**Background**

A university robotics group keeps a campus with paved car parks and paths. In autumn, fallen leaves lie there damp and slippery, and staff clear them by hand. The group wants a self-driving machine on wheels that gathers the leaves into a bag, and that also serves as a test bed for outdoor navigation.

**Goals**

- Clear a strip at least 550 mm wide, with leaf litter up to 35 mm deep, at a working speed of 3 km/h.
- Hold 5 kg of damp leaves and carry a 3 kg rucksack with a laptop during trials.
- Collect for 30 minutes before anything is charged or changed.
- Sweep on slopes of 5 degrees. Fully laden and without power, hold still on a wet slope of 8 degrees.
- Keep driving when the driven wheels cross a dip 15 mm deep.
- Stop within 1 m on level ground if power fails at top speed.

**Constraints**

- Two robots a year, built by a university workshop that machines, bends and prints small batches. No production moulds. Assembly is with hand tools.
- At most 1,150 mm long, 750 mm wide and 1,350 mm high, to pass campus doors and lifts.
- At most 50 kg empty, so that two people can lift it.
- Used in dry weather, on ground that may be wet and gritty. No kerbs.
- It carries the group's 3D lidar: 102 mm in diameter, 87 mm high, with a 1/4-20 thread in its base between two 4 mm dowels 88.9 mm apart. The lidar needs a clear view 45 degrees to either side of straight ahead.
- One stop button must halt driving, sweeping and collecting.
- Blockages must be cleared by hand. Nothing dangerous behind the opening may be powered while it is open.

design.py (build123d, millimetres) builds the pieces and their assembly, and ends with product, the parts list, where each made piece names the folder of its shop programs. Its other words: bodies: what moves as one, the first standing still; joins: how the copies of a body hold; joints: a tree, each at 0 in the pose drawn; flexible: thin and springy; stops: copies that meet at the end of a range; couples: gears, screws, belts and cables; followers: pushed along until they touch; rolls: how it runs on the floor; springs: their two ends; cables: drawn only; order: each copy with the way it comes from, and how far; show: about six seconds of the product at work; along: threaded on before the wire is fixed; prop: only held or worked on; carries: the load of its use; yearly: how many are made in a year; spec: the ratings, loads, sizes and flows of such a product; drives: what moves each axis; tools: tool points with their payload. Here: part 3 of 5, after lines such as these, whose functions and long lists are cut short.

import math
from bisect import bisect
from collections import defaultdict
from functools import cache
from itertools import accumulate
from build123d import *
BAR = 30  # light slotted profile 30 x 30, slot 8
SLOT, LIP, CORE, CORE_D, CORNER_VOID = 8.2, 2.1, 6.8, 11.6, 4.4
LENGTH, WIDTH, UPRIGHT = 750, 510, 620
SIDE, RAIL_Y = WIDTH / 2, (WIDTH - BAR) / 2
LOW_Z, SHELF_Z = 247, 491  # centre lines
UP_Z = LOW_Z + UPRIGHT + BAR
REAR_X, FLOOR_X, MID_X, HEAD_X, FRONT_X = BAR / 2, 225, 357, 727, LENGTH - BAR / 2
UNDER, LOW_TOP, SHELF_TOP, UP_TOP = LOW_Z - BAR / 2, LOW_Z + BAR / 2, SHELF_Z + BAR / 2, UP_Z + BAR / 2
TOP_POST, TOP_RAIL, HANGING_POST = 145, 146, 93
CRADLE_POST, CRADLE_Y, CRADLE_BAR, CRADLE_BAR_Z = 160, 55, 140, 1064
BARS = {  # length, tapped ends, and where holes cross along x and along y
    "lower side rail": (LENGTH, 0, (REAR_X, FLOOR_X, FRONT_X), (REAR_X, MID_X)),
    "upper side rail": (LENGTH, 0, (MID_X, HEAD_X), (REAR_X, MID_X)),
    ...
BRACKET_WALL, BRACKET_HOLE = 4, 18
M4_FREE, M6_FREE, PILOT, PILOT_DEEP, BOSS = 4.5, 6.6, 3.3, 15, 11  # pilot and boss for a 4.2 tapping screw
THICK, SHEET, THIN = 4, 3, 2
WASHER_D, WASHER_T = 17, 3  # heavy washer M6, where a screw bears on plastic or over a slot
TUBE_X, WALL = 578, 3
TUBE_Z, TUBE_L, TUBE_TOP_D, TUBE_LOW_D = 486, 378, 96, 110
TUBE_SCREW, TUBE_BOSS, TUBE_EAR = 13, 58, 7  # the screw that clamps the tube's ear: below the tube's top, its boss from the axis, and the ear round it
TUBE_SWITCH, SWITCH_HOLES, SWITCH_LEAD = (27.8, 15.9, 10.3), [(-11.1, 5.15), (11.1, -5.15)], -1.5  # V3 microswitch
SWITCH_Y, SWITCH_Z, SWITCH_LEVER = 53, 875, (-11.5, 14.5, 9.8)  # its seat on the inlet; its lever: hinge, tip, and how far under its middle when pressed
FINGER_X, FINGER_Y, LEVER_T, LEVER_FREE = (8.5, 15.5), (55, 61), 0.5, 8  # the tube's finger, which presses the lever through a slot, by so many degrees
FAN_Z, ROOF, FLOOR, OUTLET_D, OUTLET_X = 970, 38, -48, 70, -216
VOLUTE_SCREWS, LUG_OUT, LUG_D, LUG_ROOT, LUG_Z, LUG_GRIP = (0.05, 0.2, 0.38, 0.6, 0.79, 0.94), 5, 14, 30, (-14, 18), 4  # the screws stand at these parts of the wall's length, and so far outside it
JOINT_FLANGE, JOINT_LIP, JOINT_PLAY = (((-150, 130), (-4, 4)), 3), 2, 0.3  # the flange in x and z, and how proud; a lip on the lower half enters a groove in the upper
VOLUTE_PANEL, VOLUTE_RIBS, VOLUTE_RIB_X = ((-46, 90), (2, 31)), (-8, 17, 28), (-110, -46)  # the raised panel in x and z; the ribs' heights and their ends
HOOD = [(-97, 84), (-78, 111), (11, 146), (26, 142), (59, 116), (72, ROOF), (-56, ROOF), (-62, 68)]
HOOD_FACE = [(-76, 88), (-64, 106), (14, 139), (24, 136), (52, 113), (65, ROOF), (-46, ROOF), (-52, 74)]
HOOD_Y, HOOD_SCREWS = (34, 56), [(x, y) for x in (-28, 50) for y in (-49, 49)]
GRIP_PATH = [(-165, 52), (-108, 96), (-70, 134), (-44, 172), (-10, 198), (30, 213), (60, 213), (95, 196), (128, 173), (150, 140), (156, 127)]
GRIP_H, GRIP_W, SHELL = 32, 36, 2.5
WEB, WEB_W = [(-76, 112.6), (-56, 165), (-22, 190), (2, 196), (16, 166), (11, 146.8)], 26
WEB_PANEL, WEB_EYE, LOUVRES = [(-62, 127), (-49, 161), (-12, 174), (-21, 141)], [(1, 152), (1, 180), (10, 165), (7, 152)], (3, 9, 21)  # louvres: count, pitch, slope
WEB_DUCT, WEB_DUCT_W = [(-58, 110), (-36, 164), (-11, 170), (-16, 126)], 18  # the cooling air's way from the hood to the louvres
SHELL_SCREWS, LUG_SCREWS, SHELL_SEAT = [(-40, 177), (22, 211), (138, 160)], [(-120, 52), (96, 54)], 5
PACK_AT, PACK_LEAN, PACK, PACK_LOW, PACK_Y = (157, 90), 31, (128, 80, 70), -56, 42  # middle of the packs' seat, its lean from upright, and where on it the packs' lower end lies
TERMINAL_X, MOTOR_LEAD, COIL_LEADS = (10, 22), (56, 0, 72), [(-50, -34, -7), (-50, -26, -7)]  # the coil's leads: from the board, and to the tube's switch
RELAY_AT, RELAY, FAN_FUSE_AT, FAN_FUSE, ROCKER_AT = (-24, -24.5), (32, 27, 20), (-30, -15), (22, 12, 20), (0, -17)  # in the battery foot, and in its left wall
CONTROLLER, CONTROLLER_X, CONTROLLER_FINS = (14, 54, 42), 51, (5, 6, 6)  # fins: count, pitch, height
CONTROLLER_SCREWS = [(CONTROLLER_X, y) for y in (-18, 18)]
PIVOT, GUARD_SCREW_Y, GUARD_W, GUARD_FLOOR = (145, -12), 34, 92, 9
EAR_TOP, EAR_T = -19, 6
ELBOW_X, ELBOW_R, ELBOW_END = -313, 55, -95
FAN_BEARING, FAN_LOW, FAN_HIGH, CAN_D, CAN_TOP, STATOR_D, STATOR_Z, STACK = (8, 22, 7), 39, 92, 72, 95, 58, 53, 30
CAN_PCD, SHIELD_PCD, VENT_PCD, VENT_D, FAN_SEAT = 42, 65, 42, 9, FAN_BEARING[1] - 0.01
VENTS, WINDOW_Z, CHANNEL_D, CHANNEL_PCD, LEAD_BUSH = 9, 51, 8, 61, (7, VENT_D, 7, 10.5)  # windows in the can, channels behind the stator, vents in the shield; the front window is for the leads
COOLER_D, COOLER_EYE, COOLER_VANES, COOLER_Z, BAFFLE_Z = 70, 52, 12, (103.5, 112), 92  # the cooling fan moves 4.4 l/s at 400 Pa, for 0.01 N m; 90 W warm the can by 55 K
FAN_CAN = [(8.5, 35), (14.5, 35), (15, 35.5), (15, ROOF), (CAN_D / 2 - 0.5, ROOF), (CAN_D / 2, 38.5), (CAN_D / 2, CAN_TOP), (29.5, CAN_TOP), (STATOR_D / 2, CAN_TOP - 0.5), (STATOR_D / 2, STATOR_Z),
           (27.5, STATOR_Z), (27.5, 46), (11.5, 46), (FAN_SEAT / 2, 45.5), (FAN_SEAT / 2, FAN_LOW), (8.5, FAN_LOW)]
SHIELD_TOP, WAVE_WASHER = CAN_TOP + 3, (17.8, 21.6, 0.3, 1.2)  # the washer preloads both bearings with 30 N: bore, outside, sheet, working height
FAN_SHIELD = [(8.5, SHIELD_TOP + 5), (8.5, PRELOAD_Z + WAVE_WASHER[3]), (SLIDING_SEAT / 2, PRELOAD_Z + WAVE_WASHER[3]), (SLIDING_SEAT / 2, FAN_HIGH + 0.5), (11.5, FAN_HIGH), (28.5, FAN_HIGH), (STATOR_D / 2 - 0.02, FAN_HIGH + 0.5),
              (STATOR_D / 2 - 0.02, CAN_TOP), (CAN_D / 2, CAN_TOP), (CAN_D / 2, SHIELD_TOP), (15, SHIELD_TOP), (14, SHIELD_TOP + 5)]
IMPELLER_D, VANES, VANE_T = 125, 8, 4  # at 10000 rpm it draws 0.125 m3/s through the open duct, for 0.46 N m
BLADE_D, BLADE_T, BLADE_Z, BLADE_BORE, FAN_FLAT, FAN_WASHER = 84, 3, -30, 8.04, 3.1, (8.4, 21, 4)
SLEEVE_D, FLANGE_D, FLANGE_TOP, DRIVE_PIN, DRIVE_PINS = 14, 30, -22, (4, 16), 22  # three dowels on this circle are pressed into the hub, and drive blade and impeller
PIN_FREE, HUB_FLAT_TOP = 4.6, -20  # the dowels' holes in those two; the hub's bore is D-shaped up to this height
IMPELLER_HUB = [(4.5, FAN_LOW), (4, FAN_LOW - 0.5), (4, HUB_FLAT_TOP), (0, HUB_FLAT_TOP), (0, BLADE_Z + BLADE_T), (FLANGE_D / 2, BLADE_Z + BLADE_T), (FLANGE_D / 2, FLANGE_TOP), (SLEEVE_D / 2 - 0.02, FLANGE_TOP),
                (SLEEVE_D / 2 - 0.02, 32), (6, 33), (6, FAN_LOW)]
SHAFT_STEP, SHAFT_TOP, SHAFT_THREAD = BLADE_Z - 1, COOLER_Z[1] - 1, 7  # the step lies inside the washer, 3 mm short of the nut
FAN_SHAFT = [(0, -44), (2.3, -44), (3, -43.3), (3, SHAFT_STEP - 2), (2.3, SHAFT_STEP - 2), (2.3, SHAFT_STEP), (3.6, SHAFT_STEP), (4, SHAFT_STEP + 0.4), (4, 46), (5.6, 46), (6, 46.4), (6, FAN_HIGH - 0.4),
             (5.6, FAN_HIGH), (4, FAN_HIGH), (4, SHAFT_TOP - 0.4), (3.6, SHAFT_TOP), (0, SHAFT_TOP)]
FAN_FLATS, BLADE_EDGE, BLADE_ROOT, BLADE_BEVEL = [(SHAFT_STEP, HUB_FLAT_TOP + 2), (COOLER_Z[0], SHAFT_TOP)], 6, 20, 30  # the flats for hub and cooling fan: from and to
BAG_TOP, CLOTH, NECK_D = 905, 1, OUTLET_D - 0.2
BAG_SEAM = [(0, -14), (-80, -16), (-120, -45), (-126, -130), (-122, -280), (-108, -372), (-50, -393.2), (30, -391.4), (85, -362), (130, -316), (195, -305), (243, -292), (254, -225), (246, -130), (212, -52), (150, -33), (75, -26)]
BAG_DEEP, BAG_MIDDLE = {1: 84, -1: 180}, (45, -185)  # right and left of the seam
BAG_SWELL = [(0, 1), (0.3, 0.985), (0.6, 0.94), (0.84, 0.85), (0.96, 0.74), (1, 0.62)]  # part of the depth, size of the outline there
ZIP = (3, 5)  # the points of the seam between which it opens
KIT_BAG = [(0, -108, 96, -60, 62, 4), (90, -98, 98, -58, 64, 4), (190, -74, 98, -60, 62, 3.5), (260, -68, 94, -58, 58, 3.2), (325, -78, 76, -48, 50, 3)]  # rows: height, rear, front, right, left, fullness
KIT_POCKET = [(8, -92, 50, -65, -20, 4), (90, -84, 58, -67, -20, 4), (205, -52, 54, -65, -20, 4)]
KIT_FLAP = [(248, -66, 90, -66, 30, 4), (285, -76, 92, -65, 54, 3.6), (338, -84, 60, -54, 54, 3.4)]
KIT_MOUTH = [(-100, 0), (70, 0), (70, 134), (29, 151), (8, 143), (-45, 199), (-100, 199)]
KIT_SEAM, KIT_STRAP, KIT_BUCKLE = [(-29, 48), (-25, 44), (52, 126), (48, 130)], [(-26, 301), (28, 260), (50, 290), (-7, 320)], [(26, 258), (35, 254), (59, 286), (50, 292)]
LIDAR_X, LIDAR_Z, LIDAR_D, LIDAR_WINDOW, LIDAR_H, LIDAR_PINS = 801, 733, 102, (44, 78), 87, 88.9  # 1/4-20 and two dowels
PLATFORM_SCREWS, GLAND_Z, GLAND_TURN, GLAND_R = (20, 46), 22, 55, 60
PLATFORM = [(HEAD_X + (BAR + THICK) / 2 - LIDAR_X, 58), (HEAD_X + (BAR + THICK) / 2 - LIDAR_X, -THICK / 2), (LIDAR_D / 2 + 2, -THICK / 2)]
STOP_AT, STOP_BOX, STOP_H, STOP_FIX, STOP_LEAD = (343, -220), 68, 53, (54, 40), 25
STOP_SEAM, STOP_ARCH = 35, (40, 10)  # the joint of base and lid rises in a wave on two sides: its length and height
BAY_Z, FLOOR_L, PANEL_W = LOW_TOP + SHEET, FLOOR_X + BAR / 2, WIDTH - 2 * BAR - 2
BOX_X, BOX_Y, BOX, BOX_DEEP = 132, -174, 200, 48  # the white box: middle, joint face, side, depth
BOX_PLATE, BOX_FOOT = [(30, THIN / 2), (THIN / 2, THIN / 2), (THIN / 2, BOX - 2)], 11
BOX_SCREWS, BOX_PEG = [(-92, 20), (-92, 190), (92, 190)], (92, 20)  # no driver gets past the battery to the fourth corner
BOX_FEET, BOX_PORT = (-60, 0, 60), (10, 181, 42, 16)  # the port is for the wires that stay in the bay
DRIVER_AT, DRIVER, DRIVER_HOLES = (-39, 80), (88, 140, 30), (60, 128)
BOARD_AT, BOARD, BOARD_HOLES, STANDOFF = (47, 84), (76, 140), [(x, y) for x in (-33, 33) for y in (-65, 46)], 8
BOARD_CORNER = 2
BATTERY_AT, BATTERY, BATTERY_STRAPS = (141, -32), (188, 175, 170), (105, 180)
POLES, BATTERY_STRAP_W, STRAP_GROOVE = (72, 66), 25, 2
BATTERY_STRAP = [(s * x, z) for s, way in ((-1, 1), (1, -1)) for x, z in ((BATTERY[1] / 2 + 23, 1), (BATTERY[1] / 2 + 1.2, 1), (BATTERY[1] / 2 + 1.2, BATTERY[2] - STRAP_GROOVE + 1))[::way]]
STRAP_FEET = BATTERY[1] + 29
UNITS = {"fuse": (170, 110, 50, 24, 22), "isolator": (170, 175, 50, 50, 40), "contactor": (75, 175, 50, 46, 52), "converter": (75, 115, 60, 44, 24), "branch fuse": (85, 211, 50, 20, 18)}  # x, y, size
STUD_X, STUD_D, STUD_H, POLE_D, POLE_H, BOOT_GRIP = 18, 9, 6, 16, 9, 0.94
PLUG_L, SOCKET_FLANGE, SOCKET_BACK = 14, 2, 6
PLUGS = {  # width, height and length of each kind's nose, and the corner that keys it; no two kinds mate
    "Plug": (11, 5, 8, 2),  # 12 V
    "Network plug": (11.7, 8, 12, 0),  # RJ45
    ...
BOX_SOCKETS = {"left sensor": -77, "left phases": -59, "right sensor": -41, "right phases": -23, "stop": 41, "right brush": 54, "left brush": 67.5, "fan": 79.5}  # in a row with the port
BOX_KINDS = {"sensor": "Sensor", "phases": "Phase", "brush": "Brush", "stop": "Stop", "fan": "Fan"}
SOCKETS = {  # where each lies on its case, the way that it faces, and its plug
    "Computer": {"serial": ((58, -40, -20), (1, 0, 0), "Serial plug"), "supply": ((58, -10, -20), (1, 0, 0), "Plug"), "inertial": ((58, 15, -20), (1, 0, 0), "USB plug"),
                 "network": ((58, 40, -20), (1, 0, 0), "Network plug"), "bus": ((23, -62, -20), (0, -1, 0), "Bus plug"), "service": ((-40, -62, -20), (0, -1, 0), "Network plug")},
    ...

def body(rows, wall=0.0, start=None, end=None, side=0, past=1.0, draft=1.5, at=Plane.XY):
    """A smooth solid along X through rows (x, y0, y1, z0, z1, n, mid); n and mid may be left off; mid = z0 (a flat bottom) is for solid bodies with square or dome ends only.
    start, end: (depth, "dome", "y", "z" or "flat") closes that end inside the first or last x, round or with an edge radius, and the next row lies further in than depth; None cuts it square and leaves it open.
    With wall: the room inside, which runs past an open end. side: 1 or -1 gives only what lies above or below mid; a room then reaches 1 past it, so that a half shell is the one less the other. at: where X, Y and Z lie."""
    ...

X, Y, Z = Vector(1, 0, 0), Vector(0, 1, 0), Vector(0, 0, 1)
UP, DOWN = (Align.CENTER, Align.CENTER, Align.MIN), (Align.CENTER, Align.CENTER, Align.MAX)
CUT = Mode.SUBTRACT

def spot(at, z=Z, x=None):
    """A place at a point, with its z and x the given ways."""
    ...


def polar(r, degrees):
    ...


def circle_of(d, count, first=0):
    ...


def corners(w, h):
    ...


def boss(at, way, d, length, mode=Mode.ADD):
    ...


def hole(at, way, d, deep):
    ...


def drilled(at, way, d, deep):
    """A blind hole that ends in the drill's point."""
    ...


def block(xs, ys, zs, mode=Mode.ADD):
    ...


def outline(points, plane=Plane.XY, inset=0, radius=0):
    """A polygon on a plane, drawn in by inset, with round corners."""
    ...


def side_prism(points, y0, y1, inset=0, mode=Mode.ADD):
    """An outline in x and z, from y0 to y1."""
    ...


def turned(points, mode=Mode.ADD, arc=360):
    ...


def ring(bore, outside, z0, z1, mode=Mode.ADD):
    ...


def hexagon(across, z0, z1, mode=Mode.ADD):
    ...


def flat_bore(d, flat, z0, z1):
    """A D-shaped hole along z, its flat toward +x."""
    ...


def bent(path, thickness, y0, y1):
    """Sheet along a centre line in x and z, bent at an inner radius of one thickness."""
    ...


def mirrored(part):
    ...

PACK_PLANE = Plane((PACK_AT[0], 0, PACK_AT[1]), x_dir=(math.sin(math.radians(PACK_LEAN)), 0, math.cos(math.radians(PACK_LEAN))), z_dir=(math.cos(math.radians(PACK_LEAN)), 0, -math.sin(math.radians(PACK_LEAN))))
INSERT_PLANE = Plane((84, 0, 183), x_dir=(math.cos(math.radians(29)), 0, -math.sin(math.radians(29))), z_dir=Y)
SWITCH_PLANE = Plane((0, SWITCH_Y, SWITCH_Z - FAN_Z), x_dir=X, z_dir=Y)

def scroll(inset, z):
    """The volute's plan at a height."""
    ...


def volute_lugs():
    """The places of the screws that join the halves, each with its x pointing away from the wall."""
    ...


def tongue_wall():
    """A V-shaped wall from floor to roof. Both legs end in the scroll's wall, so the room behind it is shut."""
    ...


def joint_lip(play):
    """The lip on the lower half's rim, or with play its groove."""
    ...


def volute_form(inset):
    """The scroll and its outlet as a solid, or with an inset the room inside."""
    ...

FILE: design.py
@cache
def volute_shell():
    with BuildSketch() as lug:  # a boss with a broad root in the wall
        Circle(LUG_D / 2)
        add(outline([(-LUG_OUT - 2.5, -LUG_ROOT / 2), polar(LUG_D / 2, -50), polar(LUG_D / 2, 50), (-LUG_OUT - 2.5, LUG_ROOT / 2)]))
    with BuildPart() as shell:
        add(volute_form(0))
        boss((OUTLET_X, 0, 0), X, OUTLET_D + 8, 32)
        for (rear, front), (low, high), proud in (*((VOLUTE_RIB_X, (z, z + WALL), 4) for z in VOLUTE_RIBS), (*VOLUTE_PANEL, 2), (*JOINT_FLANGE[0], JOINT_FLANGE[1])):
            with BuildPart():
                extrude(scroll(-proud, low), amount=high - low, dir=Z)
                block((rear, front), (-SIDE, SIDE), (low, high), Mode.INTERSECT)
        for at in volute_lugs():
            extrude(at * Pos(0, 0, LUG_Z[0]) * lug.sketch, amount=LUG_Z[1] - LUG_Z[0], dir=Z)
        block((MID_X + BAR / 2 + 2 - TUBE_X, MID_X + 46 - TUBE_X), (-CRADLE_Y - 14, CRADLE_Y + 14), (EAR_TOP - EAR_T, EAR_TOP))  # ears for the cradle
        side_prism([(105, -24), (PIVOT[0] + 4, -24), (PIVOT[0] + 10, -18), (PIVOT[0] + 10, -6), (PIVOT[0] + 4, -1), (105, -1)], -20, 20)  # lug for the guard
        with BuildPart(mode=CUT):
            add(volute_form(WALL))
            add(tongue_wall(), mode=CUT)
        hole((OUTLET_X, 0, 0), X, OUTLET_D + 0.2, 22)
    return shell.part


def make_upper_volute():
    """Its roof is shut, so that no air from the scroll reaches the motor."""
    with BuildPart() as half:
        add(volute_shell())
        split(bisect_by=Plane.XY)
        add(joint_lip(JOINT_PLAY), mode=CUT)
        for x, z in LUG_SCREWS:
            side_prism([(x - 10, ROOF - 1), (x + 10, ROOF - 1), (x + 6, z + 6), (x - 6, z + 6)], -2, 2)
            boss((x, 0, ROOF - 2), -Z, 38, WALL)  # a pad spreads the handle's pull
            hole((x, -2, z), Y, M4_FREE, 4)
        hole((0, 0, ROOF), -Z, 30.2, WALL)
        for x, y in circle_of(CAN_PCD, 4, 45) + HOOD_SCREWS + CONTROLLER_SCREWS:
            hole((x, y, ROOF), -Z, M4_FREE, WALL)
        for at in volute_lugs():
            hole(at.position, Z, PILOT, PILOT_DEEP)
    return half.part


def switch_pocket():
    """On the inlet's left side. Only the tube's finger, through a slot in the floor, reaches the switch's lever."""
    (long, high, thick), (_, tip, pressed), middle = TUBE_SWITCH, SWITCH_LEVER, SWITCH_PLANE.origin.Z
    xs, floor = (-long / 2 - 0.5, tip + 2), middle - pressed - 3
    with BuildPart() as pocket:
        block((xs[0] - SHELL, xs[1] + SHELL), (40, SWITCH_Y + thick + 1), (floor - WALL, middle + high / 2 + 2))
        block(xs, (SWITCH_Y, SIDE), (floor, 0), CUT)
        block(*((a - 0.3, b + 0.3) for a, b in (FINGER_X, FINGER_Y)), (floor - WALL, floor), CUT)
        block((0, SIDE), (SWITCH_Y + thick / 2 - 2, SWITCH_Y + thick / 2 + 2), (middle - SWITCH_LEAD - 2, 0), CUT)  # notch for its lead
        hole((0, 0, 0), -Z, TUBE_TOP_D + 0.8, FAN_Z)
    return pocket.part


def make_lower_volute():
    seat, tube = TUBE_Z + TUBE_L - FAN_Z, TUBE_TOP_D / 2 + 0.4
    with BuildPart() as half:
        add(volute_shell())
        split(bisect_by=Plane.XY, keep=Keep.BOTTOM)
        add(joint_lip(0))
        hole((0, 0, FLOOR), Z, 92, WALL)
        turned([(45.5, FLOOR + 1), (60, FLOOR + 1), (60, -78), (57, -78), (57, FLOOR - 2), (48.5, FLOOR - 2), (48.5, seat + 14), (tube + 2.5, seat + 10), (tube + 2.5, seat - 19), (tube + 1, seat - 19), (tube, seat - 18), (tube, seat), (45.5, seat)])
        boss((0, TUBE_BOSS, seat - TUBE_SCREW), -Y, BOSS + 1, TUBE_BOSS - tube - 1)
        hole((0, TUBE_BOSS, seat - TUBE_SCREW), -Y, 5, TUBE_BOSS - tube + 1)  # for an M4 insert
        add(switch_pocket())
        for u, v in SWITCH_HOLES:
            hole(SWITCH_PLANE.from_local_coords((u, v)), -Y, 2.3, 6.5)
        for at in volute_lugs():
            hole(at.position, -Z, M4_FREE, LUG_GRIP)
            hole(at.position - Z * LUG_GRIP, -Z, 8.6, -LUG_Z[0])
        for s in (-1, 1):
            hole((MID_X + BAR / 2 + BRACKET_HOLE - TUBE_X, s * CRADLE_Y, EAR_TOP), -Z, M6_FREE, EAR_T)
        hole((PIVOT[0], -20, PIVOT[1]), Y, M6_FREE, 40)
        block((123, PIVOT[0] - 7), (-16, 16), (-24, -4), CUT)
    return half.part


def can_windows():
    """Each window's mouth, and the way into the can."""
    return [(Vector(x, y, WINDOW_Z), Vector(-x, -y).normalized()) for x, y in circle_of(CAN_D, VENTS)]


def can_channels():
    return circle_of(CHANNEL_PCD, VENTS)[1:]


def make_fan_can():
    """The cooling air enters by the windows, and rises through channels behind the stator."""
    with BuildPart() as can:
        turned(FAN_CAN)
        for x, y in circle_of(CAN_PCD, 4, 45):
            hole((x, y, ROOF), Z, 4, 8)
        for x, y in can_channels():
            drilled((x, y, CAN_TOP), -Z, CHANNEL_D, CAN_TOP - WINDOW_Z - 1)
        for at, way in can_windows():
            drilled(at, way, VENT_D, 10)
        for x, y in circle_of(SHIELD_PCD, 3, 60):
            hole((x, y, CAN_TOP), -Z, 3, 7)
            drilled((x, y, CAN_TOP), -Z, 2.5, 9)
    return can.part


def make_fan_shield():
    with BuildPart() as shield:
        turned(FAN_SHIELD)
        for x, y in circle_of(SHIELD_PCD, 3, 60):
            hole((x, y, CAN_TOP), Z, 3.4, 3)
        for x, y in circle_of(VENT_PCD, VENTS):
            hole((x, y, FAN_HIGH), Z, VENT_D, 6)
    return shield.part


def make_cooling_fan():
    """A shrouded radial fan, with its eye over the shield's vents. It draws clean air through the motor, whatever the state of duct and bag."""
    tip, eye, (low, high) = COOLER_D / 2, COOLER_EYE / 2, COOLER_Z
    with BuildPart() as fan:
        with BuildSketch(Plane.XY.offset(low)):
            with PolarLocations(tip - 9.5, COOLER_VANES):
                Rectangle(18, 1.5)
        extrude(amount=high - low)
        turned([(eye, SHIELD_TOP + 1), (eye + 1.5, SHIELD_TOP + 1), (eye + 1.5, low - 1.5), (tip, low - 1.5), (tip, low), (eye, low)])
        turned([(0, low + 1), (7, low + 1), (7, high - 2), (9, high), (tip, high), (tip, high + THIN), (0, high + THIN)])
        flat_bore(8.1, FAN_FLAT + 0.1, low, SHAFT_TOP)
        hole((0, 0, SHAFT_TOP), Z, 3.4, WALL)
    return fan.part


def make_fan_stator():
    with BuildPart() as stator:
        ring(30, STATOR_D - 0.05, STATOR_Z, STATOR_Z + STACK)
        chamfer(stator.edges().filter_by(GeomType.CIRCLE), 0.4)
        with Locations((0, 0, STATOR_Z + STACK / 2)):
            with PolarLocations(21, 6):
                Box(8, 16, STACK + 9)  # coils
    return stator.part

def make_fan_shaft():
    with BuildPart() as shaft:
        turned(FAN_SHAFT)
        for span in FAN_FLATS:
            block((FAN_FLAT, 5), (-5, 5), span, CUT)
        hole((0, 0, SHAFT_TOP), -Z, 3, SHAFT_THREAD)
        drilled((0, 0, SHAFT_TOP), -Z, 2.5, SHAFT_THREAD + 2)
    return shaft.part


def drive_pins():
    return circle_of(DRIVE_PINS, 3, 60)


def hub_flat():
    """The D-shaped end of the hub's bore; it touches the shaft on the flat alone."""
    with BuildSketch(Plane.XY.offset(BLADE_Z + BLADE_T)) as shape:
        Circle(4.4)
        with Locations((FAN_FLAT + 0.05, 0)):
            Rectangle(5, 10, align=(Align.MIN, Align.CENTER), mode=CUT)
        fillet([v for v in shape.vertices() if v.X > 0], 1.6)
    return shape.sketch


def make_impeller_hub():
    """It takes the motor's torque from the shaft's flat, centres the impeller, and leads the nut's pull to the bearing, so that no plastic is clamped."""
    with BuildPart() as hub:
        turned(IMPELLER_HUB)
        extrude(hub_flat(), amount=HUB_FLAT_TOP + 1 - BLADE_Z - BLADE_T, dir=Z, mode=CUT)
        for x, y in drive_pins():
            hole((x, y, FLANGE_TOP), -Z, DRIVE_PIN[0] - 0.02, 5)
    return hub.part


def make_impeller():
    """Open, with radial vanes that hub and back plate hold over their whole height; it turns anticlockwise from above. With hub and blade it is balanced to G 6.3 by drilling the back plate."""
    tip, bore = IMPELLER_D / 2, SLEEVE_D / 2
    with BuildPart() as impeller:
        with BuildSketch(Plane.XY.offset(28)):
            with PolarLocations(tip / 2 + 6, VANES):
                Rectangle(tip - 8, VANE_T)
        extrude(amount=FLOOR - 20)
        turned([(0, FLANGE_TOP), (FLANGE_D / 2 + 2, FLANGE_TOP), (45, FLANGE_TOP - 3), (57, FLOOR + 12), (tip, FLOOR + 12), (tip, 30), (0, 30)], Mode.INTERSECT)
        turned([(bore + 0.5, FLANGE_TOP), (FLANGE_D / 2 + 1, FLANGE_TOP), (FLANGE_D / 2 + 1, 18), (24, 27), (tip, 27), (tip, 30), (bore, 30), (bore, FLANGE_TOP + 0.5)])
        for x, y in drive_pins():
            hole((x, y, FLANGE_TOP), Z, PIN_FREE, 9)
    return impeller.part


def blade_blank():
    with BuildSketch() as blank:
        Circle(FLANGE_D / 2 + 2)
        with PolarLocations(0, 3):
            Polygon((0, -9), (BLADE_D / 2, -3), (BLADE_D / 2, BLADE_EDGE), (0, BLADE_EDGE), align=None)
    return blank.sketch


def make_shredder_blade(bore=BLADE_BORE):
    """Its ground bore alone centres it; the dowels stand free in their holes, and bear its blows."""
    with BuildPart() as blade:
        extrude(blade_blank(), amount=BLADE_T, dir=Z)
        hole((0, 0, 0), Z, bore, BLADE_T)
        for x, y in drive_pins():
            hole((x, y, 0), Z, PIN_FREE, BLADE_T)
        wedge = outline([(BLADE_EDGE, 0), (BLADE_EDGE, BLADE_T), (BLADE_EDGE - BLADE_T / math.tan(math.radians(BLADE_BEVEL)), BLADE_T)], Plane.YZ.offset(BLADE_ROOT))
        bevel = extrude(wedge, amount=BLADE_D / 2, mode=Mode.PRIVATE)
        with PolarLocations(0, 3):  # the leading edges are ground
            add(bevel, mode=CUT)
    return blade.part


def hood_form(inset):
    """The hood as a solid, or with an inset the room under it."""
    waist, face = HOOD_Y
    sides = [(HOOD_FACE, inset - face), (HOOD, -waist + 0.4 * inset), (HOOD, waist - 0.4 * inset), (HOOD_FACE, face - inset)]
    with BuildPart() as form:
        loft([outline([(x, z - 2 * inset * (z == ROOF)) for x, z in points], Plane.XZ.offset(y), inset) for points, y in sides], ruled=True)
    return form.part


def make_motor_hood():
    """A baffle round the motor parts the cool air, which the vents let in, from the warm, which leaves through the top."""
    face = HOOD_Y[1]
    with BuildPart() as hood:
        add(hood_form(0))
        with BuildPart(mode=CUT):
            add(hood_form(SHELL))
            ring(CAN_D + 1, 2 * SIDE, BAFFLE_Z, BAFFLE_Z + THIN, CUT)
        side_prism(WEB_DUCT, -WEB_DUCT_W / 2, WEB_DUCT_W / 2, mode=CUT)
        for s in (-1, 1):
            skin = Plane.XZ.offset(s * face)
            extrude(outline([(-40, 43), (57, 43), (37, 96), (-44, 81)], skin), amount=2.5 * s, taper=40)  # raised panel
            extrude(outline([(-50, 99), (14, 129), (38, 107)], skin), amount=-1.2 * s, taper=45, mode=CUT)  # sunk panel
            for k in range(4):  # vents
                side_prism([(-8 + 9 * k, 81 + 1.5 * k), (-4 + 9 * k, 82 + 1.5 * k), (8 + 9 * k, 58), (4 + 9 * k, 58)], *sorted((s * (6 - face), s * (-4 - face))), mode=CUT)
        for x, y in HOOD_SCREWS:
            boss((x, y, ROOF), Z, BOSS, PILOT_DEEP + 2)
            hole((x, y, ROOF), Z, PILOT, PILOT_DEEP)
        hole(MOTOR_LEAD, X, 9, 25)
    return hood.part


def rounded_slab(points, half, radius, inset):
    """A side outline from the middle plane out to y = half, its outer edges chamfered."""
    with BuildPart() as slab:
        side_prism(points, -inset, half - inset, inset)
        chamfer(slab.faces().sort_by(Axis.Y)[-1].edges(), radius - 0.6 * inset)
    return slab.part


def handle_web():
    """It stands over the hood. The cooling air leaves by its louvres, in a sunk panel; an eye is to hang the head by."""
    (count, pitch, slope), face = LOUVRES, WEB_W / 2
    with BuildPart() as web:
        add(rounded_slab(WEB, face, 4, 0))
        side_prism(WEB_PANEL, face - 1.5, face, mode=CUT)
        with BuildSketch(Plane.XZ.offset(-face)):
            with Locations(*[(-35 + 5 * k, 141 + pitch * k) for k in range(count)]):
                SlotOverall(22, 4.5, rotation=slope)
        extrude(amount=face, dir=-Y, mode=CUT)
        side_prism(WEB_DUCT, 0, WEB_DUCT_W / 2, mode=CUT)
        extrude(outline(WEB_EYE, Plane.XZ, radius=1.5), amount=face, dir=Y, mode=CUT)
    return web.part


@cache
def handle_form(inset):
    """The left half of spine, grip, bridge and battery foot as a solid, or with an inset the room inside."""
    on_foot = lambda along, out: (PACK_PLANE.from_local_coords((along, 0, out)).X, PACK_PLANE.from_local_coords((along, 0, out)).Z)
    base = ROOF + 0.2
    with BuildPart() as grip:
        with BuildLine(Plane.XZ):
            path = Spline(*GRIP_PATH)
        with BuildSketch(Plane(path @ 0, x_dir=Y, z_dir=path % 0)):
            RectangleRounded(GRIP_W - 2 * inset, GRIP_H - 2 * inset, 13 - inset)
            with Locations((-inset - GRIP_W / 2, 0)):
                Rectangle(GRIP_W, 2 * GRIP_H, mode=CUT)
        sweep(path=path)
    with BuildPart() as form:
        add(grip.part)
        add(rounded_slab([(-182, base), (-182, 64), (-150, 70), (-92, 76), (-63, 66), (-57, base)], 30, 8, inset))
        add(rounded_slab([(73, base), (64.3, 90), (112, 92), (124, base)], 30, 7, inset))
        add(rounded_slab([on_foot(-56, 0), on_foot(58, 0), on_foot(62, -22), on_foot(-12, -42), on_foot(-50, -30)], PACK_Y + PACK[1] / 2, 7, inset))
        if not inset:
            add(handle_web())
    return form.part


@cache
def handle_half():
    with BuildPart() as half:
        add(handle_form(0))
        add(handle_form(SHELL), mode=CUT)
        side_prism(HOOD, -1, HOOD_Y[1], -0.4, CUT)
        for x, z in SHELL_SCREWS:
            boss((x, 0, z), Y, BOSS + 1, GRIP_W / 2 - 1)
        for x, z in LUG_SCREWS:
            boss((x, 2, z), Y, BOSS + 1, 27)
            block((x - 11, x + 11), (0, 2.2), (ROOF, ROOF + 4), CUT)
        with Locations(PACK_PLANE.location):  # the pack's rail and the notch for its latch
            block((-45, 25), (-PACK_Y - 14.9, -PACK_Y + 14.9), (-1, 3.3))
            block((-45, 25), (-PACK_Y - 18.9, -PACK_Y + 18.9), (3.3, 6.1))
            block(TERMINAL_X, (-PACK_Y - 12, -PACK_Y + 12), (-SHELL - 1, 6.2), CUT)
            block((35.8, 41), (-PACK_Y - 11, -PACK_Y + 11), (-1, 0), CUT)
        add(handle_form(0) & INSERT_PLANE.location * Pos(0, -5, 0) * Box(90, 14, 25, mode=Mode.PRIVATE))  # seat of the grip insert
        with Locations(INSERT_PLANE.location):
            Box(84.4, 16, 14.4, mode=CUT)
            with Locations((0, -9, 0)):
                Box(84.4, 2.4, 20.4, mode=CUT)
        hole(MOTOR_LEAD, X, 9, 25)
    return half.part


def make_left_handle_shell():
    with BuildPart() as shell:
        add(handle_half())
        for x, z in SHELL_SCREWS + LUG_SCREWS:
            hole((x, 0, z), Y, PILOT, 13)
        with Locations(PACK_PLANE.location):
            with Locations((ROCKER_AT[0], -PACK_Y - PACK[1] / 2, ROCKER_AT[1])):
                Box(19.12, 2 * SHELL, 13, mode=CUT)  # rocker switch 19 x 13
            with Locations((FAN_FUSE_AT[0], -PACK_Y - PACK[1] / 2, FAN_FUSE_AT[1])):
                Box(FAN_FUSE[0] - 0.04, 2 * SHELL, FAN_FUSE[1], mode=CUT)
            for at in COIL_LEADS:
                hole(at, -X, 5, 8)
    return shell.part


def make_right_handle_shell():
    with BuildPart() as shell:
        add(mirrored(handle_half()))
        for x, z in SHELL_SCREWS + LUG_SCREWS:
            hole((x, 0, z), -Y, M4_FREE, SHELL_SEAT)
            hole((x, -SHELL_SEAT, z), -Y, 8.6, 30)
    return shell.part


def make_grip_insert():
    with BuildPart() as insert:
        extrude(outline([(-42, -9), (42, -9), (42, 2), (34, 7), (-38, 7), (-42, 3)]), amount=7, both=True)
        fillet(insert.faces().sort_by(Axis.Y)[-1].edges().filter_by(Axis.X), 2.5)
        with Locations((0, -9, 0)):
            Box(84, 2, 20)
    return insert.part


def make_tool_pack():
    """x runs up its rail, z away from the seat."""
    long, wide, high = PACK
    low, top = PACK_LOW, PACK_LOW + long
    with BuildPart() as pack:
        side_prism([(low, 0.2), (top, 0.2), (top, high - 8), (top - 8, high), (low + 14, high), (low, high - 16)], -wide / 2, wide / 2)
        fillet([e for e in pack.edges() if abs(e.center().Y) > wide / 2 - 1 and e.center().Z > 1], 5)
        for s in (-1, 1):
            block((-42, 42), (s * wide / 2, s * (wide / 2 - 1)), (12, 38), CUT)  # side panels
            block((low, top), (s * wide / 2, s * (wide / 2 - 1)), (43, 44.5), CUT)  # seam
        block((low, 25), (-15.2, 15.2), (0, 3.2), CUT)
        block((low, 25), (-19.2, 19.2), (3, 6.4), CUT)
        block((34, top), (-10.5, 10.5), (0, 4), CUT)
    return pack.part


def make_pack_latch():
    top = PACK_LOW + PACK[0]
    with BuildPart() as latch:
        side_prism([(top, 8), (top + 7, 10), (top + 9, 44), (top, 52)], -22, 22)
        side_prism([(36, 0.2), (39, -0.6), (40.8, -0.6), (40.8, 0.2), (top + 2, 0.2), (top + 2, 12), (top, 12), (top, 1.7), (36, 1.7)], -10, 10)
        for s in (-1, 1):  # a groove parts each flank into two ribs
            side_prism([(top + 2.5, 13), (top + 4.5, 13), (top + 5.5, 43), (top + 3.5, 43)], s * 20, s * 22, mode=CUT)
    return latch.part


def make_speed_controller():
    """It stands on the volute's roof, its fins in the air on its way from the hood's vents to the motor."""
    (thick, wide, high), (count, pitch, fin) = CONTROLLER, CONTROLLER_FINS
    with BuildPart() as unit:
        with Locations((CONTROLLER_X, 0, ROOF)):
            Box(*CONTROLLER, align=UP)
            with Locations(*[(-(thick + fin) / 2, 0, high - pitch * k) for k in range(count)]):
                Box(fin, wide, 1.5, align=DOWN)
        for x, y in CONTROLLER_SCREWS:
            hole((x, y, ROOF), Z, 4, 8)
    return unit.part


def make_fan_relay():
    with BuildPart() as relay:
        Box(*RELAY, align=DOWN)
        chamfer(relay.edges().group_by(Axis.Z)[0], 1)
    return relay.part


def make_fan_fuse():
    """A holder that snaps into the wall, with its cap outside."""
    long, wide, deep = FAN_FUSE
    with BuildPart() as holder:
        Box(long, wide, deep, align=DOWN)
        Box(long + 2, wide + 2, 8, align=UP)
        chamfer(holder.edges().group_by(Axis.Z)[-1], 1.5)
        for x in (-5, 5):
            block((x - 0.4, x + 0.4), (-3.15, 3.15), (-deep - 2, -deep))
    return holder.part


def make_pack_terminal():
    """A block with two blades, on which the pack's contacts slide."""
    with BuildPart() as terminal:
        block(TERMINAL_X, (-12, 12), (-SHELL, 5))
        for y in (-6, 6):
            block(TERMINAL_X, (y - 2, y + 2), (5, 6.4))
    return terminal.part


def make_rocker_switch():
    with BuildPart() as switch:
        Box(19.2, 13, 11, align=DOWN)
        Box(21, 15, 2, align=UP)
        side_prism([(-8, 2), (8, 2), (8, 5), (0, 3), (-8, 3)], -5, 5)
        for x in (-3.5, 3.5):
            block((x - 0.4, x + 0.4), (-2.4, 2.4), (-17, -11))
    return switch.part


def make_guard():
    """The loop under the packs; it is screwed on the front cross rail and carries the head's front lug."""
    low = UP_TOP - FAN_Z
    with BuildPart() as guard:
        with BuildSketch(Plane.XY.offset(low)) as plan:
            with Locations((188, 0)):
                Rectangle(132, GUARD_W)
            fillet(plan.vertices().group_by(Axis.X)[-1], 40)
        extrude(amount=36)
        fillet([e for e in guard.edges().group_by(Axis.Z)[0] if e.center().X > 123], 8)
        with BuildSketch(Plane.XY.offset(low + GUARD_FLOOR)) as room:
            with Locations((183, 0)):
                Rectangle(132, GUARD_W - 10)
            fillet(room.vertices().group_by(Axis.X)[-1], 35)
        extrude(amount=36, mode=CUT)
        with BuildSketch(Plane.XY.offset(low)):
            with Locations((206, 0)):
                RectangleRounded(74, GUARD_W - 24, 27)
        extrude(amount=GUARD_FLOOR, mode=CUT)
        for s in (-1, 1):
            side_prism([(126, low + 1), (164, low + 1), (PIVOT[0] + 10, -6), (PIVOT[0] + 4, -1), (PIVOT[0] - 4, -1), (PIVOT[0] - 10, -6)], *sorted((s * 20, s * 25)))
            hole((HEAD_X - TUBE_X, s * GUARD_SCREW_Y, low), Z, M6_FREE, GUARD_FLOOR)
            hole((HEAD_X - TUBE_X, s * GUARD_SCREW_Y, low + GUARD_FLOOR), Z, WASHER_D + 0.6, 36)
        hole((PIVOT[0], -25, PIVOT[1]), Y, M6_FREE, 50)
    return guard.part


def make_elbow():
    with BuildPart() as elbow:
        with BuildLine(Plane.XZ) as path:
            FilletPolyline((OUTLET_X + 22, 0), (ELBOW_X, 0), (ELBOW_X, ELBOW_END), radius=ELBOW_R)
        with BuildSketch(Plane.YZ.offset(OUTLET_X + 22)):
            Circle(OUTLET_D / 2)
            Circle(OUTLET_D / 2 - SHELL, mode=CUT)
        sweep(path=path.wire())
        for z, d in ((BAG_TOP - FAN_Z + 0.1, OUTLET_D + 7), (ELBOW_END, OUTLET_D + 0.6)):  # the bag's neck is tied between a collar and a bead
            with BuildSketch(Plane((ELBOW_X, 0, z))):
                Circle(d / 2)
                Circle(OUTLET_D / 2 - 1, mode=CUT)
            extrude(amount=3)
    return elbow.part


# ================================================================ bags
def bag_form(side, inset):
    """One half of the leaf bag as a solid, or with an inset the room inside; the origin is the middle of its neck's top."""
    middle, seam = Vector(BAG_MIDDLE), [Vector(p) for p in BAG_SEAM]
    inward = [Z.cross(b - a).normalized() for a, b in zip(seam[-1:] + seam, seam[1:] + seam[:1])]
    swell = [(part * BAG_DEEP[side], size) for part, size in BAG_SWELL]
    with BuildPart() as form:
        for (deep, size), before, after in zip(swell, swell[:1] + swell, swell[1:] + swell[-1:]):
            lean = math.atan2((before[1] - after[1]) * 185, after[0] - before[0])
            with BuildSketch(Plane.XZ.offset(side * (deep - inset * math.sin(lean)))):
                with BuildLine():
                    Spline(*(middle + (p - middle) * size + n * inset * math.cos(lean) for p, n in zip(seam, inward)), periodic=True)
                make_face()
        loft()
        with BuildSketch(Plane.XY.offset(5 * inset)):
            Circle(NECK_D / 2 + CLOTH - inset)
            with Locations((0, side * (NECK_D / 2 + bool(inset)))):
                Rectangle(2 * NECK_D, NECK_D, mode=CUT)
        extrude(amount=-50 - 10 * inset)
    return form.part


def bag_panel(side):
    with BuildPart() as panel:  # it is drawn as the air fills it, without the allowances of its seams
        add(bag_form(side, 0))
        add(bag_form(side, CLOTH), mode=CUT)
    return panel.part


def make_right_bag_panel():
    return bag_panel(1)


def make_left_bag_panel():
    return bag_panel(-1)


def make_zip():
    """It closes the rear part of the seam, where the bag is emptied."""
    seam = Edge.make_spline([Vector(x, 0, z) for x, z in BAG_SEAM], periodic=True)
    path = seam.trim(*(seam.param_at_point(Vector(BAG_SEAM[k][0], 0, BAG_SEAM[k][1])) for k in ZIP))
    with BuildPart() as zipper:
        with BuildSketch(Plane(path @ 0, x_dir=Y, z_dir=path % 0)):
            Rectangle(20, 0.6, align=(Align.CENTER, Align.MAX))
            Rectangle(6, 2.5, align=(Align.CENTER, Align.MAX))
        sweep(path=path)
        with Locations(Plane(path @ 0.05, x_dir=Y, z_dir=path % 0.05)):
            Box(10, 7, 18, align=(Align.CENTER, Align.MAX, Align.CENTER))  # slider
    return zipper.part


def make_kit_bag():
    """A rucksack that rides on the shelf: body, two pockets, a top flap with strap and buckle, and its padded straps."""
    upward = Plane((0, 0, 0), x_dir=Z, z_dir=Y)
    with BuildPart() as bag:
        add(body(KIT_BAG, end=(22, "flat"), draft=0, at=upward))
        add(body([(4, -130, -60, -48, 50, 4), (110, -126, -55, -50, 52, 4), (232, -112, -45, -44, 46, 3.5)], end=(18, "flat"), draft=0, at=upward))
        add(body(KIT_FLAP, start=(10, "flat"), end=(14, "flat"), draft=0, at=upward))
        for rows, proud, shape in ((KIT_POCKET, 0, KIT_MOUTH), (KIT_POCKET, 1.2, KIT_SEAM), (KIT_FLAP, 2, KIT_STRAP), (KIT_FLAP, 5, KIT_BUCKLE)):
            with BuildPart():
                add(body([(z, rear, front, right - proud, *rest) for z, rear, front, right, *rest in rows], draft=0, at=upward))
                side_prism(shape, -80, -10 if not proud else -45, mode=Mode.INTERSECT)
        for y, reach in ((-48, 182), (8, 200)):
            with BuildSketch(Plane.XZ.offset(-y)):
                with BuildLine():
                    Spline((70, 272), (125, 245), (reach - 20, 170), (reach, 95), (reach - 40, 32), (80, 50))
                trace(line_width=20)
            extrude(amount=-44)
    return bag.part


# ================================================================ lidar and stop button
def make_lidar_platform():
    with BuildPart() as platform:
        bent(PLATFORM, THICK, -LIDAR_D / 2 - 2, LIDAR_D / 2 + 2)
        with BuildSketch(Plane.XY.offset(-THICK)):
            Circle(LIDAR_D / 2 + 1.9)
            with Locations((-40, 0)):
                Rectangle(80, 60)
        extrude(amount=80, mode=Mode.INTERSECT)
        hole((0, 0, 0), -Z, 7, THICK)
        for s in (-1, 1):
            hole((0, s * LIDAR_PINS / 2, 0), -Z, 4.3, THICK)
        for z in PLATFORM_SCREWS:
            hole((PLATFORM[0][0] - THICK / 2, 0, z), X, M6_FREE, THICK)
    return platform.part


def make_lidar_body():
    r, (low, high) = LIDAR_D / 2, LIDAR_WINDOW
    with BuildPart() as lidar:
        turned([(0, 0), (r - 1, 0), (r, 1), (r, 14), (r - 1, 15), (r, 16), (r, low), (5, low), (5, high), (r, high), (r, LIDAR_H - 3), (r - 4, LIDAR_H), (0, LIDAR_H)])
        hole((0, 0, 0), Z, 6.35, 9)
        for s in (-1, 1):
            boss((0, s * LIDAR_PINS / 2, 0), -Z, 4, SHEET)
        boss((0, 0, GLAND_Z), Vector(*polar(1, GLAND_TURN)), 13, GLAND_R)
    return lidar.part


def make_lidar_turret():
    low, high = LIDAR_WINDOW
    with BuildPart() as turret:
        ring(10.1, LIDAR_D - 12, low + 0.2, high - 0.2)
        for y in (-16, 16):
            hole((LIDAR_D / 2, y, (low + high) / 2), -X, 24, 18)  # sending and receiving lenses
    return turret.part


def stop_arch(mode):
    (long, high), low = STOP_ARCH, STOP_SEAM
    for s in (-1, 1):
        with BuildSketch(Plane.XZ.offset(s * STOP_BOX / 2)) as arch:
            with BuildLine():
                Spline((-long / 2, low), (0, low + high), (long / 2, low), tangents=((1, 0.2), (1, 0), (1, -0.2)))
                Line((long / 2, low), (-long / 2, low))
            make_face()
        extrude(arch.sketch, amount=2.5, dir=Y * s, mode=mode)


def make_stop_base():
    with BuildPart() as base:
        for inset, mode in ((0, Mode.ADD), (2.5, CUT)):
            with BuildSketch(Plane.XY.offset(inset)):
                RectangleRounded(STOP_BOX - 2 * inset, STOP_BOX - 2 * inset, 5 - inset)
            extrude(amount=STOP_SEAM, mode=mode)
        stop_arch(Mode.ADD)
        for x, y in corners(*STOP_FIX):
            hole((x, y, 0), Z, M4_FREE, 2.5)
        boss((0, STOP_BOX / 2, STOP_LEAD), -Y, 17, 8)
        hole((0, STOP_BOX / 2, STOP_LEAD), -Y, 12, 8)  # entry M12
    return base.part


def make_stop_lid():
    with BuildPart() as lid:
        for inset, mode in ((0, Mode.ADD), (2.5, CUT)):
            with BuildSketch(Plane.XY.offset(STOP_SEAM)):
                RectangleRounded(STOP_BOX - 2 * inset, STOP_BOX - 2 * inset, 5 - inset)
            extrude(amount=STOP_H - STOP_SEAM - inset, mode=mode)
        stop_arch(CUT)
        fillet(lid.edges().group_by(Axis.Z)[-1], 1.5)
        hole((0, 0, STOP_H), -Z, 22.2, 2.5)
        for x, y in corners(STOP_BOX - 13, STOP_BOX - 13):
            hole((x, y, STOP_H), -Z, 6, 1.5)
    return lid.part


def make_stop_guard():
    """The switch's collar, contact block and guard, which is cut away for the fingers."""
    with BuildPart() as guard:
        turned([(0, -32), (11, -32), (11, 0), (28, 0), (30, 46), (27.5, 46), (25.5, 3), (14.5, 3), (14.5, 11), (9.1, 11), (9.1, 4), (0, 4)])
        hole((4, -40, 46), Y, 46, 80)
    return guard.part


def make_stop_button():
    with BuildPart() as button:
        turned([(0, 9), (9, 9), (9, 20), (19, 20), (20, 22), (20, 31), (16, 36), (8, 38.5), (0, 39)])
    return button.part


# ================================================================ lower bay
def make_box_plate():
    """x points to the robot's middle and y to its rear. It carries driver and board, and cools them."""
    with BuildPart() as plate:
        bent(BOX_PLATE, THIN, -BOX / 2 + 2, BOX / 2 - 2)
        driver = [(DRIVER_AT[0] + u, DRIVER_AT[1] + v) for u, v in corners(*DRIVER_HOLES)]
        board = [(BOARD_AT[0] + u, BOARD_AT[1] + v) for u, v in BOARD_HOLES]
        for points, d in ((BOX_SCREWS + [BOX_PEG] + driver, M4_FREE), (board, 3.4)):
            for u, v in points:
                hole((0, -u, v), X, d, THIN)
        with BuildSketch(Plane.YZ):
            with Locations((-BOX_PORT[0], BOX_PORT[1])):
                SlotOverall(*BOX_PORT[2:])
            for name, u in BOX_SOCKETS.items():
                with Locations((-u, BOX_PORT[1])):
                    Rectangle(*socket_shell(box_kind(name)))
        extrude(amount=THIN, mode=CUT)
        for u in BOX_FEET:
            hole((BOX_FOOT, -u, 0), Z, M4_FREE, THIN)
    return plate.part


def make_box_cover():
    """Its rim lies on z = 0; y runs up from the floor plate."""
    with BuildPart() as cover:
        for inset, mode in ((0, Mode.ADD), (SHELL, CUT)):
            with BuildPart(mode=mode) as tub:
                block((inset - BOX / 2, BOX / 2 - inset), (0.5 + inset, BOX - inset), (0, BOX_DEEP - inset))
                fillet([e for e in tub.edges() if e.center().Z > 0], 5 - inset)
        for u, v in BOX_SCREWS + [BOX_PEG]:
            boss((u, v, 0), Z, BOSS + 1, BOX_DEEP - 1)
        for u, v in BOX_SCREWS:
            hole((u, v, 0), Z, PILOT, PILOT_DEEP + 1)
        boss((*BOX_PEG, 0), -Z, M4_FREE - 0.5, THIN + 1)
        for u in range(-70, 30, 12):  # vents, sheltered by the shelf
            block((u, u + 4), (BOX - 4, BOX), (12, 34), CUT)
    return cover.part


def make_wheel_driver():
    wide, long, high = DRIVER
    with BuildPart() as driver:
        Box(wide, long, high, align=UP)
        chamfer(driver.edges().group_by(Axis.Z)[-1], 1.5)
        block((-wide / 2 + 4, wide / 2 - 4), (long / 2, long / 2 + 8), (14, 28))  # terminals
        for x, y in corners(*DRIVER_HOLES):
            hole((x, y, 0), Z, 4, 8)
    return driver.part


def make_motion_board():
    with BuildPart() as board:
        with BuildSketch():
            RectangleRounded(*BOARD, BOARD_CORNER)
            with Locations(*BOARD_HOLES):
                Circle(1.6, mode=CUT)
        extrude(amount=1.6)
    return board.part


def make_standoff():
    with BuildPart() as standoff:
        hexagon(5.5, 0, STANDOFF)
        hole((0, 0, 0), Z, 3, STANDOFF)
    return standoff.part


def make_battery():
    with BuildPart() as battery:
        Box(*BATTERY, align=UP)
        fillet(battery.edges().filter_by(Axis.Z), 6)
        chamfer(battery.edges().group_by(Axis.Z)[-1], 4)
        for s in (-1, 1):
            boss((s * POLES[0], POLES[1], BATTERY[2]), Z, POLE_D, POLE_H)
        for x in BATTERY_STRAPS:
            with Locations((x - BATTERY_AT[0], 0, BATTERY[2])):
                Box(BATTERY_STRAP_W + 0.6, BATTERY[1], 2 * STRAP_GROOVE, mode=CUT)
    return battery.part


def make_battery_strap():
    with BuildPart() as strap:
        bent(BATTERY_STRAP, THIN, -BATTERY_STRAP_W / 2, BATTERY_STRAP_W / 2)
        for s in (-1, 1):
            hole((s * STRAP_FEET / 2, 0, 0), Z, M4_FREE, THIN)
    return strap.part


def make_switchgear(name):
    """A fuse holder, isolator, contactor or converter: a case with two feet and two studs."""
    _, _, long, wide, high = UNITS[name]
    with BuildPart() as unit:
        Box(long, wide, high, align=UP)
        fillet(unit.edges().filter_by(Axis.Z), 10 if name == "contactor" else 3)
        Box(long + 24, 14, 3, align=UP)
        for s in (-1, 1):
            boss((s * STUD_X, 0, high), Z, STUD_D, STUD_H)
            hole((s * (long / 2 + 6), 0, 0), Z, M4_FREE, 3)
        if name == "isolator":
            boss((0, wide / 2, high / 2), Y, 30, 6)
            block((-4, 4), (wide / 2, wide / 2 + 18), (4, high - 4))  # its key
    return unit.part


def socket_place(unit, name):
    at, way, _ = SOCKETS[unit][name]
    return spot(at, way, Z.cross(Vector(way)) if not way[2] else X)


def plug_section(kind, grow=0):
    """A cut corner, a latch or a tongue lets it fit one way round."""
    wide, high, _, key = PLUGS[kind]
    w, h = wide / 2 + grow, high / 2 + grow
    return [(-w, -h), (w, -h), *([(w, h - key), (w - key, h)] if key else [(w, h)]), (-w, h)]


def box_kind(name):
    return BOX_KINDS[name.split()[-1]]


def socket_shell(kind):
    return [size + 2.4 for size in PLUGS[kind + " plug"][:2]]


def make_plug(kind="Plug"):
    wide, high, nose, _ = PLUGS[kind]
    with BuildPart() as plug:
        Box(wide + 3, high + 3, PLUG_L, align=UP)
        chamfer(plug.edges().group_by(Axis.Z)[-1], 1)
        extrude(outline(plug_section(kind, 0.02)), amount=-nose)
    return plug.part


def make_panel_socket(kind):
    """It snaps into the box's plate; its mouth lies on z = 0."""
    wide, high = socket_shell(kind)
    with BuildPart() as socket:
        Box(wide + 0.04, high, SOCKET_FLANGE + THIN + SOCKET_BACK, align=DOWN)
        Box(wide + 2, high + 4, SOCKET_FLANGE, align=DOWN)
        extrude(outline(plug_section(kind + " plug")), amount=-PLUGS[kind + " plug"][2] - 0.5, mode=CUT)
    return socket.part


def make_stud_boot():
    """It covers a stud and its lugs; the wires leave by its neck."""
    with BuildPart() as boot:
        r, grip = STUD_D / 2, BOOT_GRIP * STUD_D / 2
        turned([(grip, 0), (r + 2.5, 0), (r + 2.5, STUD_H + 2), (r + 1, STUD_H + 5), (r + 1, STUD_H + 9), (r, STUD_H + 9), (r, STUD_H), (grip, STUD_H - 1)])
    return boot.part


def make_pole_boot():
    """A cap with a spout on each side."""
    with BuildPart() as boot:
        Cylinder(POLE_D / 2 + 2.5, POLE_H + 3, align=UP)
        chamfer(boot.edges().group_by(Axis.Z)[-1], 1.5)
        boss((0, -POLE_D, POLE_H - 3), Y, 8, 2 * POLE_D)
        hole((0, -POLE_D, POLE_H - 3), Y, 5, 2 * POLE_D)
        hole((0, 0, 0), Z, BOOT_GRIP * POLE_D, POLE_H)
    return boot.part


def make_case(unit, size, holes, fins=0):
    """Computer, lidar interface, inertial sensor or charge socket; it hangs under z = 0 by M4 screws."""
    long, wide, high = size
    with BuildPart() as case:
        Box(long, wide, high, align=DOWN)
        fillet(case.edges().filter_by(Axis.Z), 4)
        for k in range(fins):
            with Locations((0, (k - (fins - 1) / 2) * 8, -high)):
                Box(long, 4, 14, mode=CUT)
        for x, y in holes:
            hole((x, y, 0), -Z, 4, 8)
        for name, (_, _, kind) in SOCKETS[unit].items():
            extrude(outline(plug_section(kind), Plane(socket_place(unit, name))), amount=-PLUGS[kind][2] - 0.5, mode=CUT)
    return case.part


# ================================================================ where each copy stands, and how it gets there
PLACES, BODIES, JOINS, JOINTS, SPRINGS = defaultdict(list), defaultdict(list, frame=[]), [], [], []
SIDES = {"right": -1, "left": 1}
SWEEPER, HEAD = Pos(TUBE_X, 0, 0), Pos(TUBE_X, 0, FAN_Z)
BOX_FACE = spot((BOX_X, BOX_Y, BAY_Z), -Y, X)
TUBE_SCREW_AT = (TUBE_X, TUBE_BOSS, TUBE_Z + TUBE_L - TUBE_SCREW)


def copy(piece, at, body="frame"):
    PLACES[piece].append(at)
    BODIES[body].append(f"{piece}-{len(PLACES[piece])}")
    return BODIES[body][-1]


def put(copies, way=Z, travel=20):
    return [{"put": [copies] if isinstance(copies, str) else copies, "from": way, "travel": travel}]


def aside(name, steps, way=Z, travel=20):
    """A group that is built aside and then put in."""
    return [{"group": name, "steps": steps}, *put("@" + name, way, travel)]


def joined(a, b, how):
    JOINS.append([a, b, how])
    return a


def hinge(name, on, at, axis, **more):
    JOINTS.append({"name": name, "type": "hinge", "on": on, "moves": name, "at": at, "axis": axis, **more})


def inserts(piece, points, way, into, body="frame"):
    return put([joined(copy(piece, spot(p, way), body), into, "press") for p in points], way, 15)  # they are knurled, and melted in


def point(frame, x=0, y=0, z=0):
    return (frame * Pos(x, y, z)).position


def screws(piece, points, way, body="frame", brought=None):
    """Screws whose heads bear at the points and face the given way; machine screws without a lock nut get threadlocker. In a tight place they are brought from the side."""
    copies, length = [copy(piece, spot(p, way), body) for p in points], int(piece.rpartition("x")[2])
    return [{"put": copies, "path": [way * (length + 18), brought]}] if brought else put(copies, way, length + 2)


def nuts(points, way, along, piece="Hammer nut M6"):
    """Hammer nuts under points on a profile's face: each drops into the slot and turns a quarter."""
    return [{**put(copy(piece, spot(Vector(p) - way * LIP, way, along)), way, 8)[0], "turn": {"at": Vector(p), "axis": way, "angle": 90}} for p in points]


def raised(points, way, by):
    return [Vector(p) + way * by for p in points]


def washers(points, way):
    return put([copy("Heavy washer M6", spot(p, way)) for p in points], way, 30)


def bearing(size, at, way, inner, outer, seat, travel=12):
    """Its rings are on the bodies inner and outer; the outer ring is pressed into its seat."""
    return put([copy(f"Bearing {size} inner ring", at, inner), joined(copy(f"Bearing {size} outer ring", at, outer), seat, "press")], way, travel)


def socket_at(unit, name):
    return Plane(PLACES[unit][0] * socket_place(unit, name))


def plug_in(kind, at, into):
    return put(joined(copy(kind, at), into, "press"), Plane(at).z_dir, 14)


def plugs(unit):
    return [step for name, (_, _, kind) in SOCKETS[unit].items() for step in plug_in(kind, socket_at(unit, name).location, unit + "-1")]


def box_socket(name):
    return spot(point(BOX_FACE, BOX_SOCKETS[name], BOX_PORT[1], -THIN - SOCKET_FLANGE), Y, -X)


def bar(piece, start, way, x):
    """A profile with the screws in its tapped ends; their heads will slide in the slots of its neighbours."""
    length, tapped = BARS[piece.lower()][:2]
    steps = put(copy(piece, spot(start, way, x)))
    for end, out in [(Vector(start), -way), (Vector(start) + way * length, way)][:tapped]:
        steps += screws("Button screw M8x20", [end + out * LIP], out)
    return steps


def slid(piece, start, way, x, source, travel):
    return aside(f"{piece.lower()} {len(PLACES[piece]) + 1}", bar(piece, start, way, x), source, travel)

def corner(at, a, b, both=True, brought=None):
    """A corner bracket whose legs lie along a and b."""
    on_a, on_b = Vector(at) + a * BRACKET_HOLE, Vector(at) + b * BRACKET_HOLE
    return ((nuts([on_a], b, a) if both else []) + nuts([on_b], a, b) + put(copy("Corner bracket", spot(at, b, a)), (a + b).normalized(), 10)
            + (screws("Cap screw M6x12", [on_a + b * BRACKET_WALL], b, brought=brought) if both else []) + screws("Cap screw M6x12", [on_b + a * BRACKET_WALL], a, brought=brought))


def end_caps(piece, *ends):
    """Caps on the start (0) or the end (1) of every copy of a profile."""
    steps = []
    for k, at in enumerate(PLACES[piece]):
        for end in ends:
            face = at * (Pos(0, 0, BARS[piece.lower()][0]) if end else Rot(180, 0, 0))
            steps += put(joined(copy("End cap", face), f"{piece}-{k + 1}", "press"), Plane(face).z_dir, 10)  # its pin grips by ribs
    return steps


def frame_steps():
    inner = BAR - SIDE
    cross = lambda x, z, source, travel: slid("Cross rail", (x, inner, z), Y, X, source, travel)
    steps = bar("Lower side rail", (0, -RAIL_Y, LOW_Z), X, Y)
    steps += cross(FLOOR_X, LOW_Z, -X, 250) + cross(REAR_X, LOW_Z, -X, 40) + cross(FRONT_X, LOW_Z, X, 40)
    steps += put(copy("Lower side rail", spot((0, RAIL_Y, LOW_Z), X, Y)), X, LENGTH)
    for y in (-RAIL_Y, RAIL_Y):
        steps += slid("Upright", (MID_X, y, LOW_TOP), Z, X, X, 420) + slid("Upright", (REAR_X, y, LOW_TOP), Z, X, -X, 40)
        steps += slid("Shelf rail", (BAR, y, SHELF_Z), X, Y, Z, 420)
    steps += cross(REAR_X, SHELF_Z, Z, 420) + cross(MID_X, SHELF_Z, Z, 420)
    for y in (-RAIL_Y, RAIL_Y):
        steps += put(copy("Upper side rail", spot((0, y, UP_Z), X, Y)), X, 400)
    steps += cross(MID_X, UP_Z, X, 420) + cross(HEAD_X, UP_Z, X, 50)
    rail_z, far = UP_TOP + TOP_POST - BAR / 2, BAR + TOP_RAIL
    top = bar("Top rail", (BAR, -RAIL_Y, rail_z), X, Y) + slid("Hanging post", (BAR + TOP_RAIL / 2, -RAIL_Y, rail_z - BAR / 2), -Z, X, X, 100)
    top += put([copy("Top post", spot((x, -RAIL_Y, UP_TOP), Z, X)) for x in (REAR_X, far + BAR / 2)], -Z, 35)
    steps += aside("top frame", top) + corner((BAR, -RAIL_Y, UP_TOP), X, Z, brought=Y * -40) + corner((far, -RAIL_Y, UP_TOP), -X, Z, brought=Y * -40)
    for s in SIDES.values():
        steps += bar("Cradle post", (MID_X, s * CRADLE_Y, UP_TOP), Z, X) + corner((MID_X, s * (CRADLE_Y + BAR / 2), UP_TOP), Y * s, Z)
    seats = [(MID_X - BAR / 2, s * CRADLE_Y, CRADLE_BAR_Z) for s in SIDES.values()]
    steps += nuts(seats, -X, Z) + put(copy("Cradle bar", spot((MID_X - BAR, -CRADLE_BAR / 2, CRADLE_BAR_Z), Y, X)), -X)
    steps += washers(raised(seats, -X, BAR), -X) + screws("Cap screw M6x40", raised(seats, -X, BAR + WASHER_T), -X)
    steps += put(copy("Lidar post", spot((HEAD_X, 0, UP_Z - BAR / 2), -Z, X)), -Z)
    for s in SIDES.values():
        steps += corner((HEAD_X, s * BAR / 2, UP_Z - BAR / 2), Y * s, -Z)
    return steps
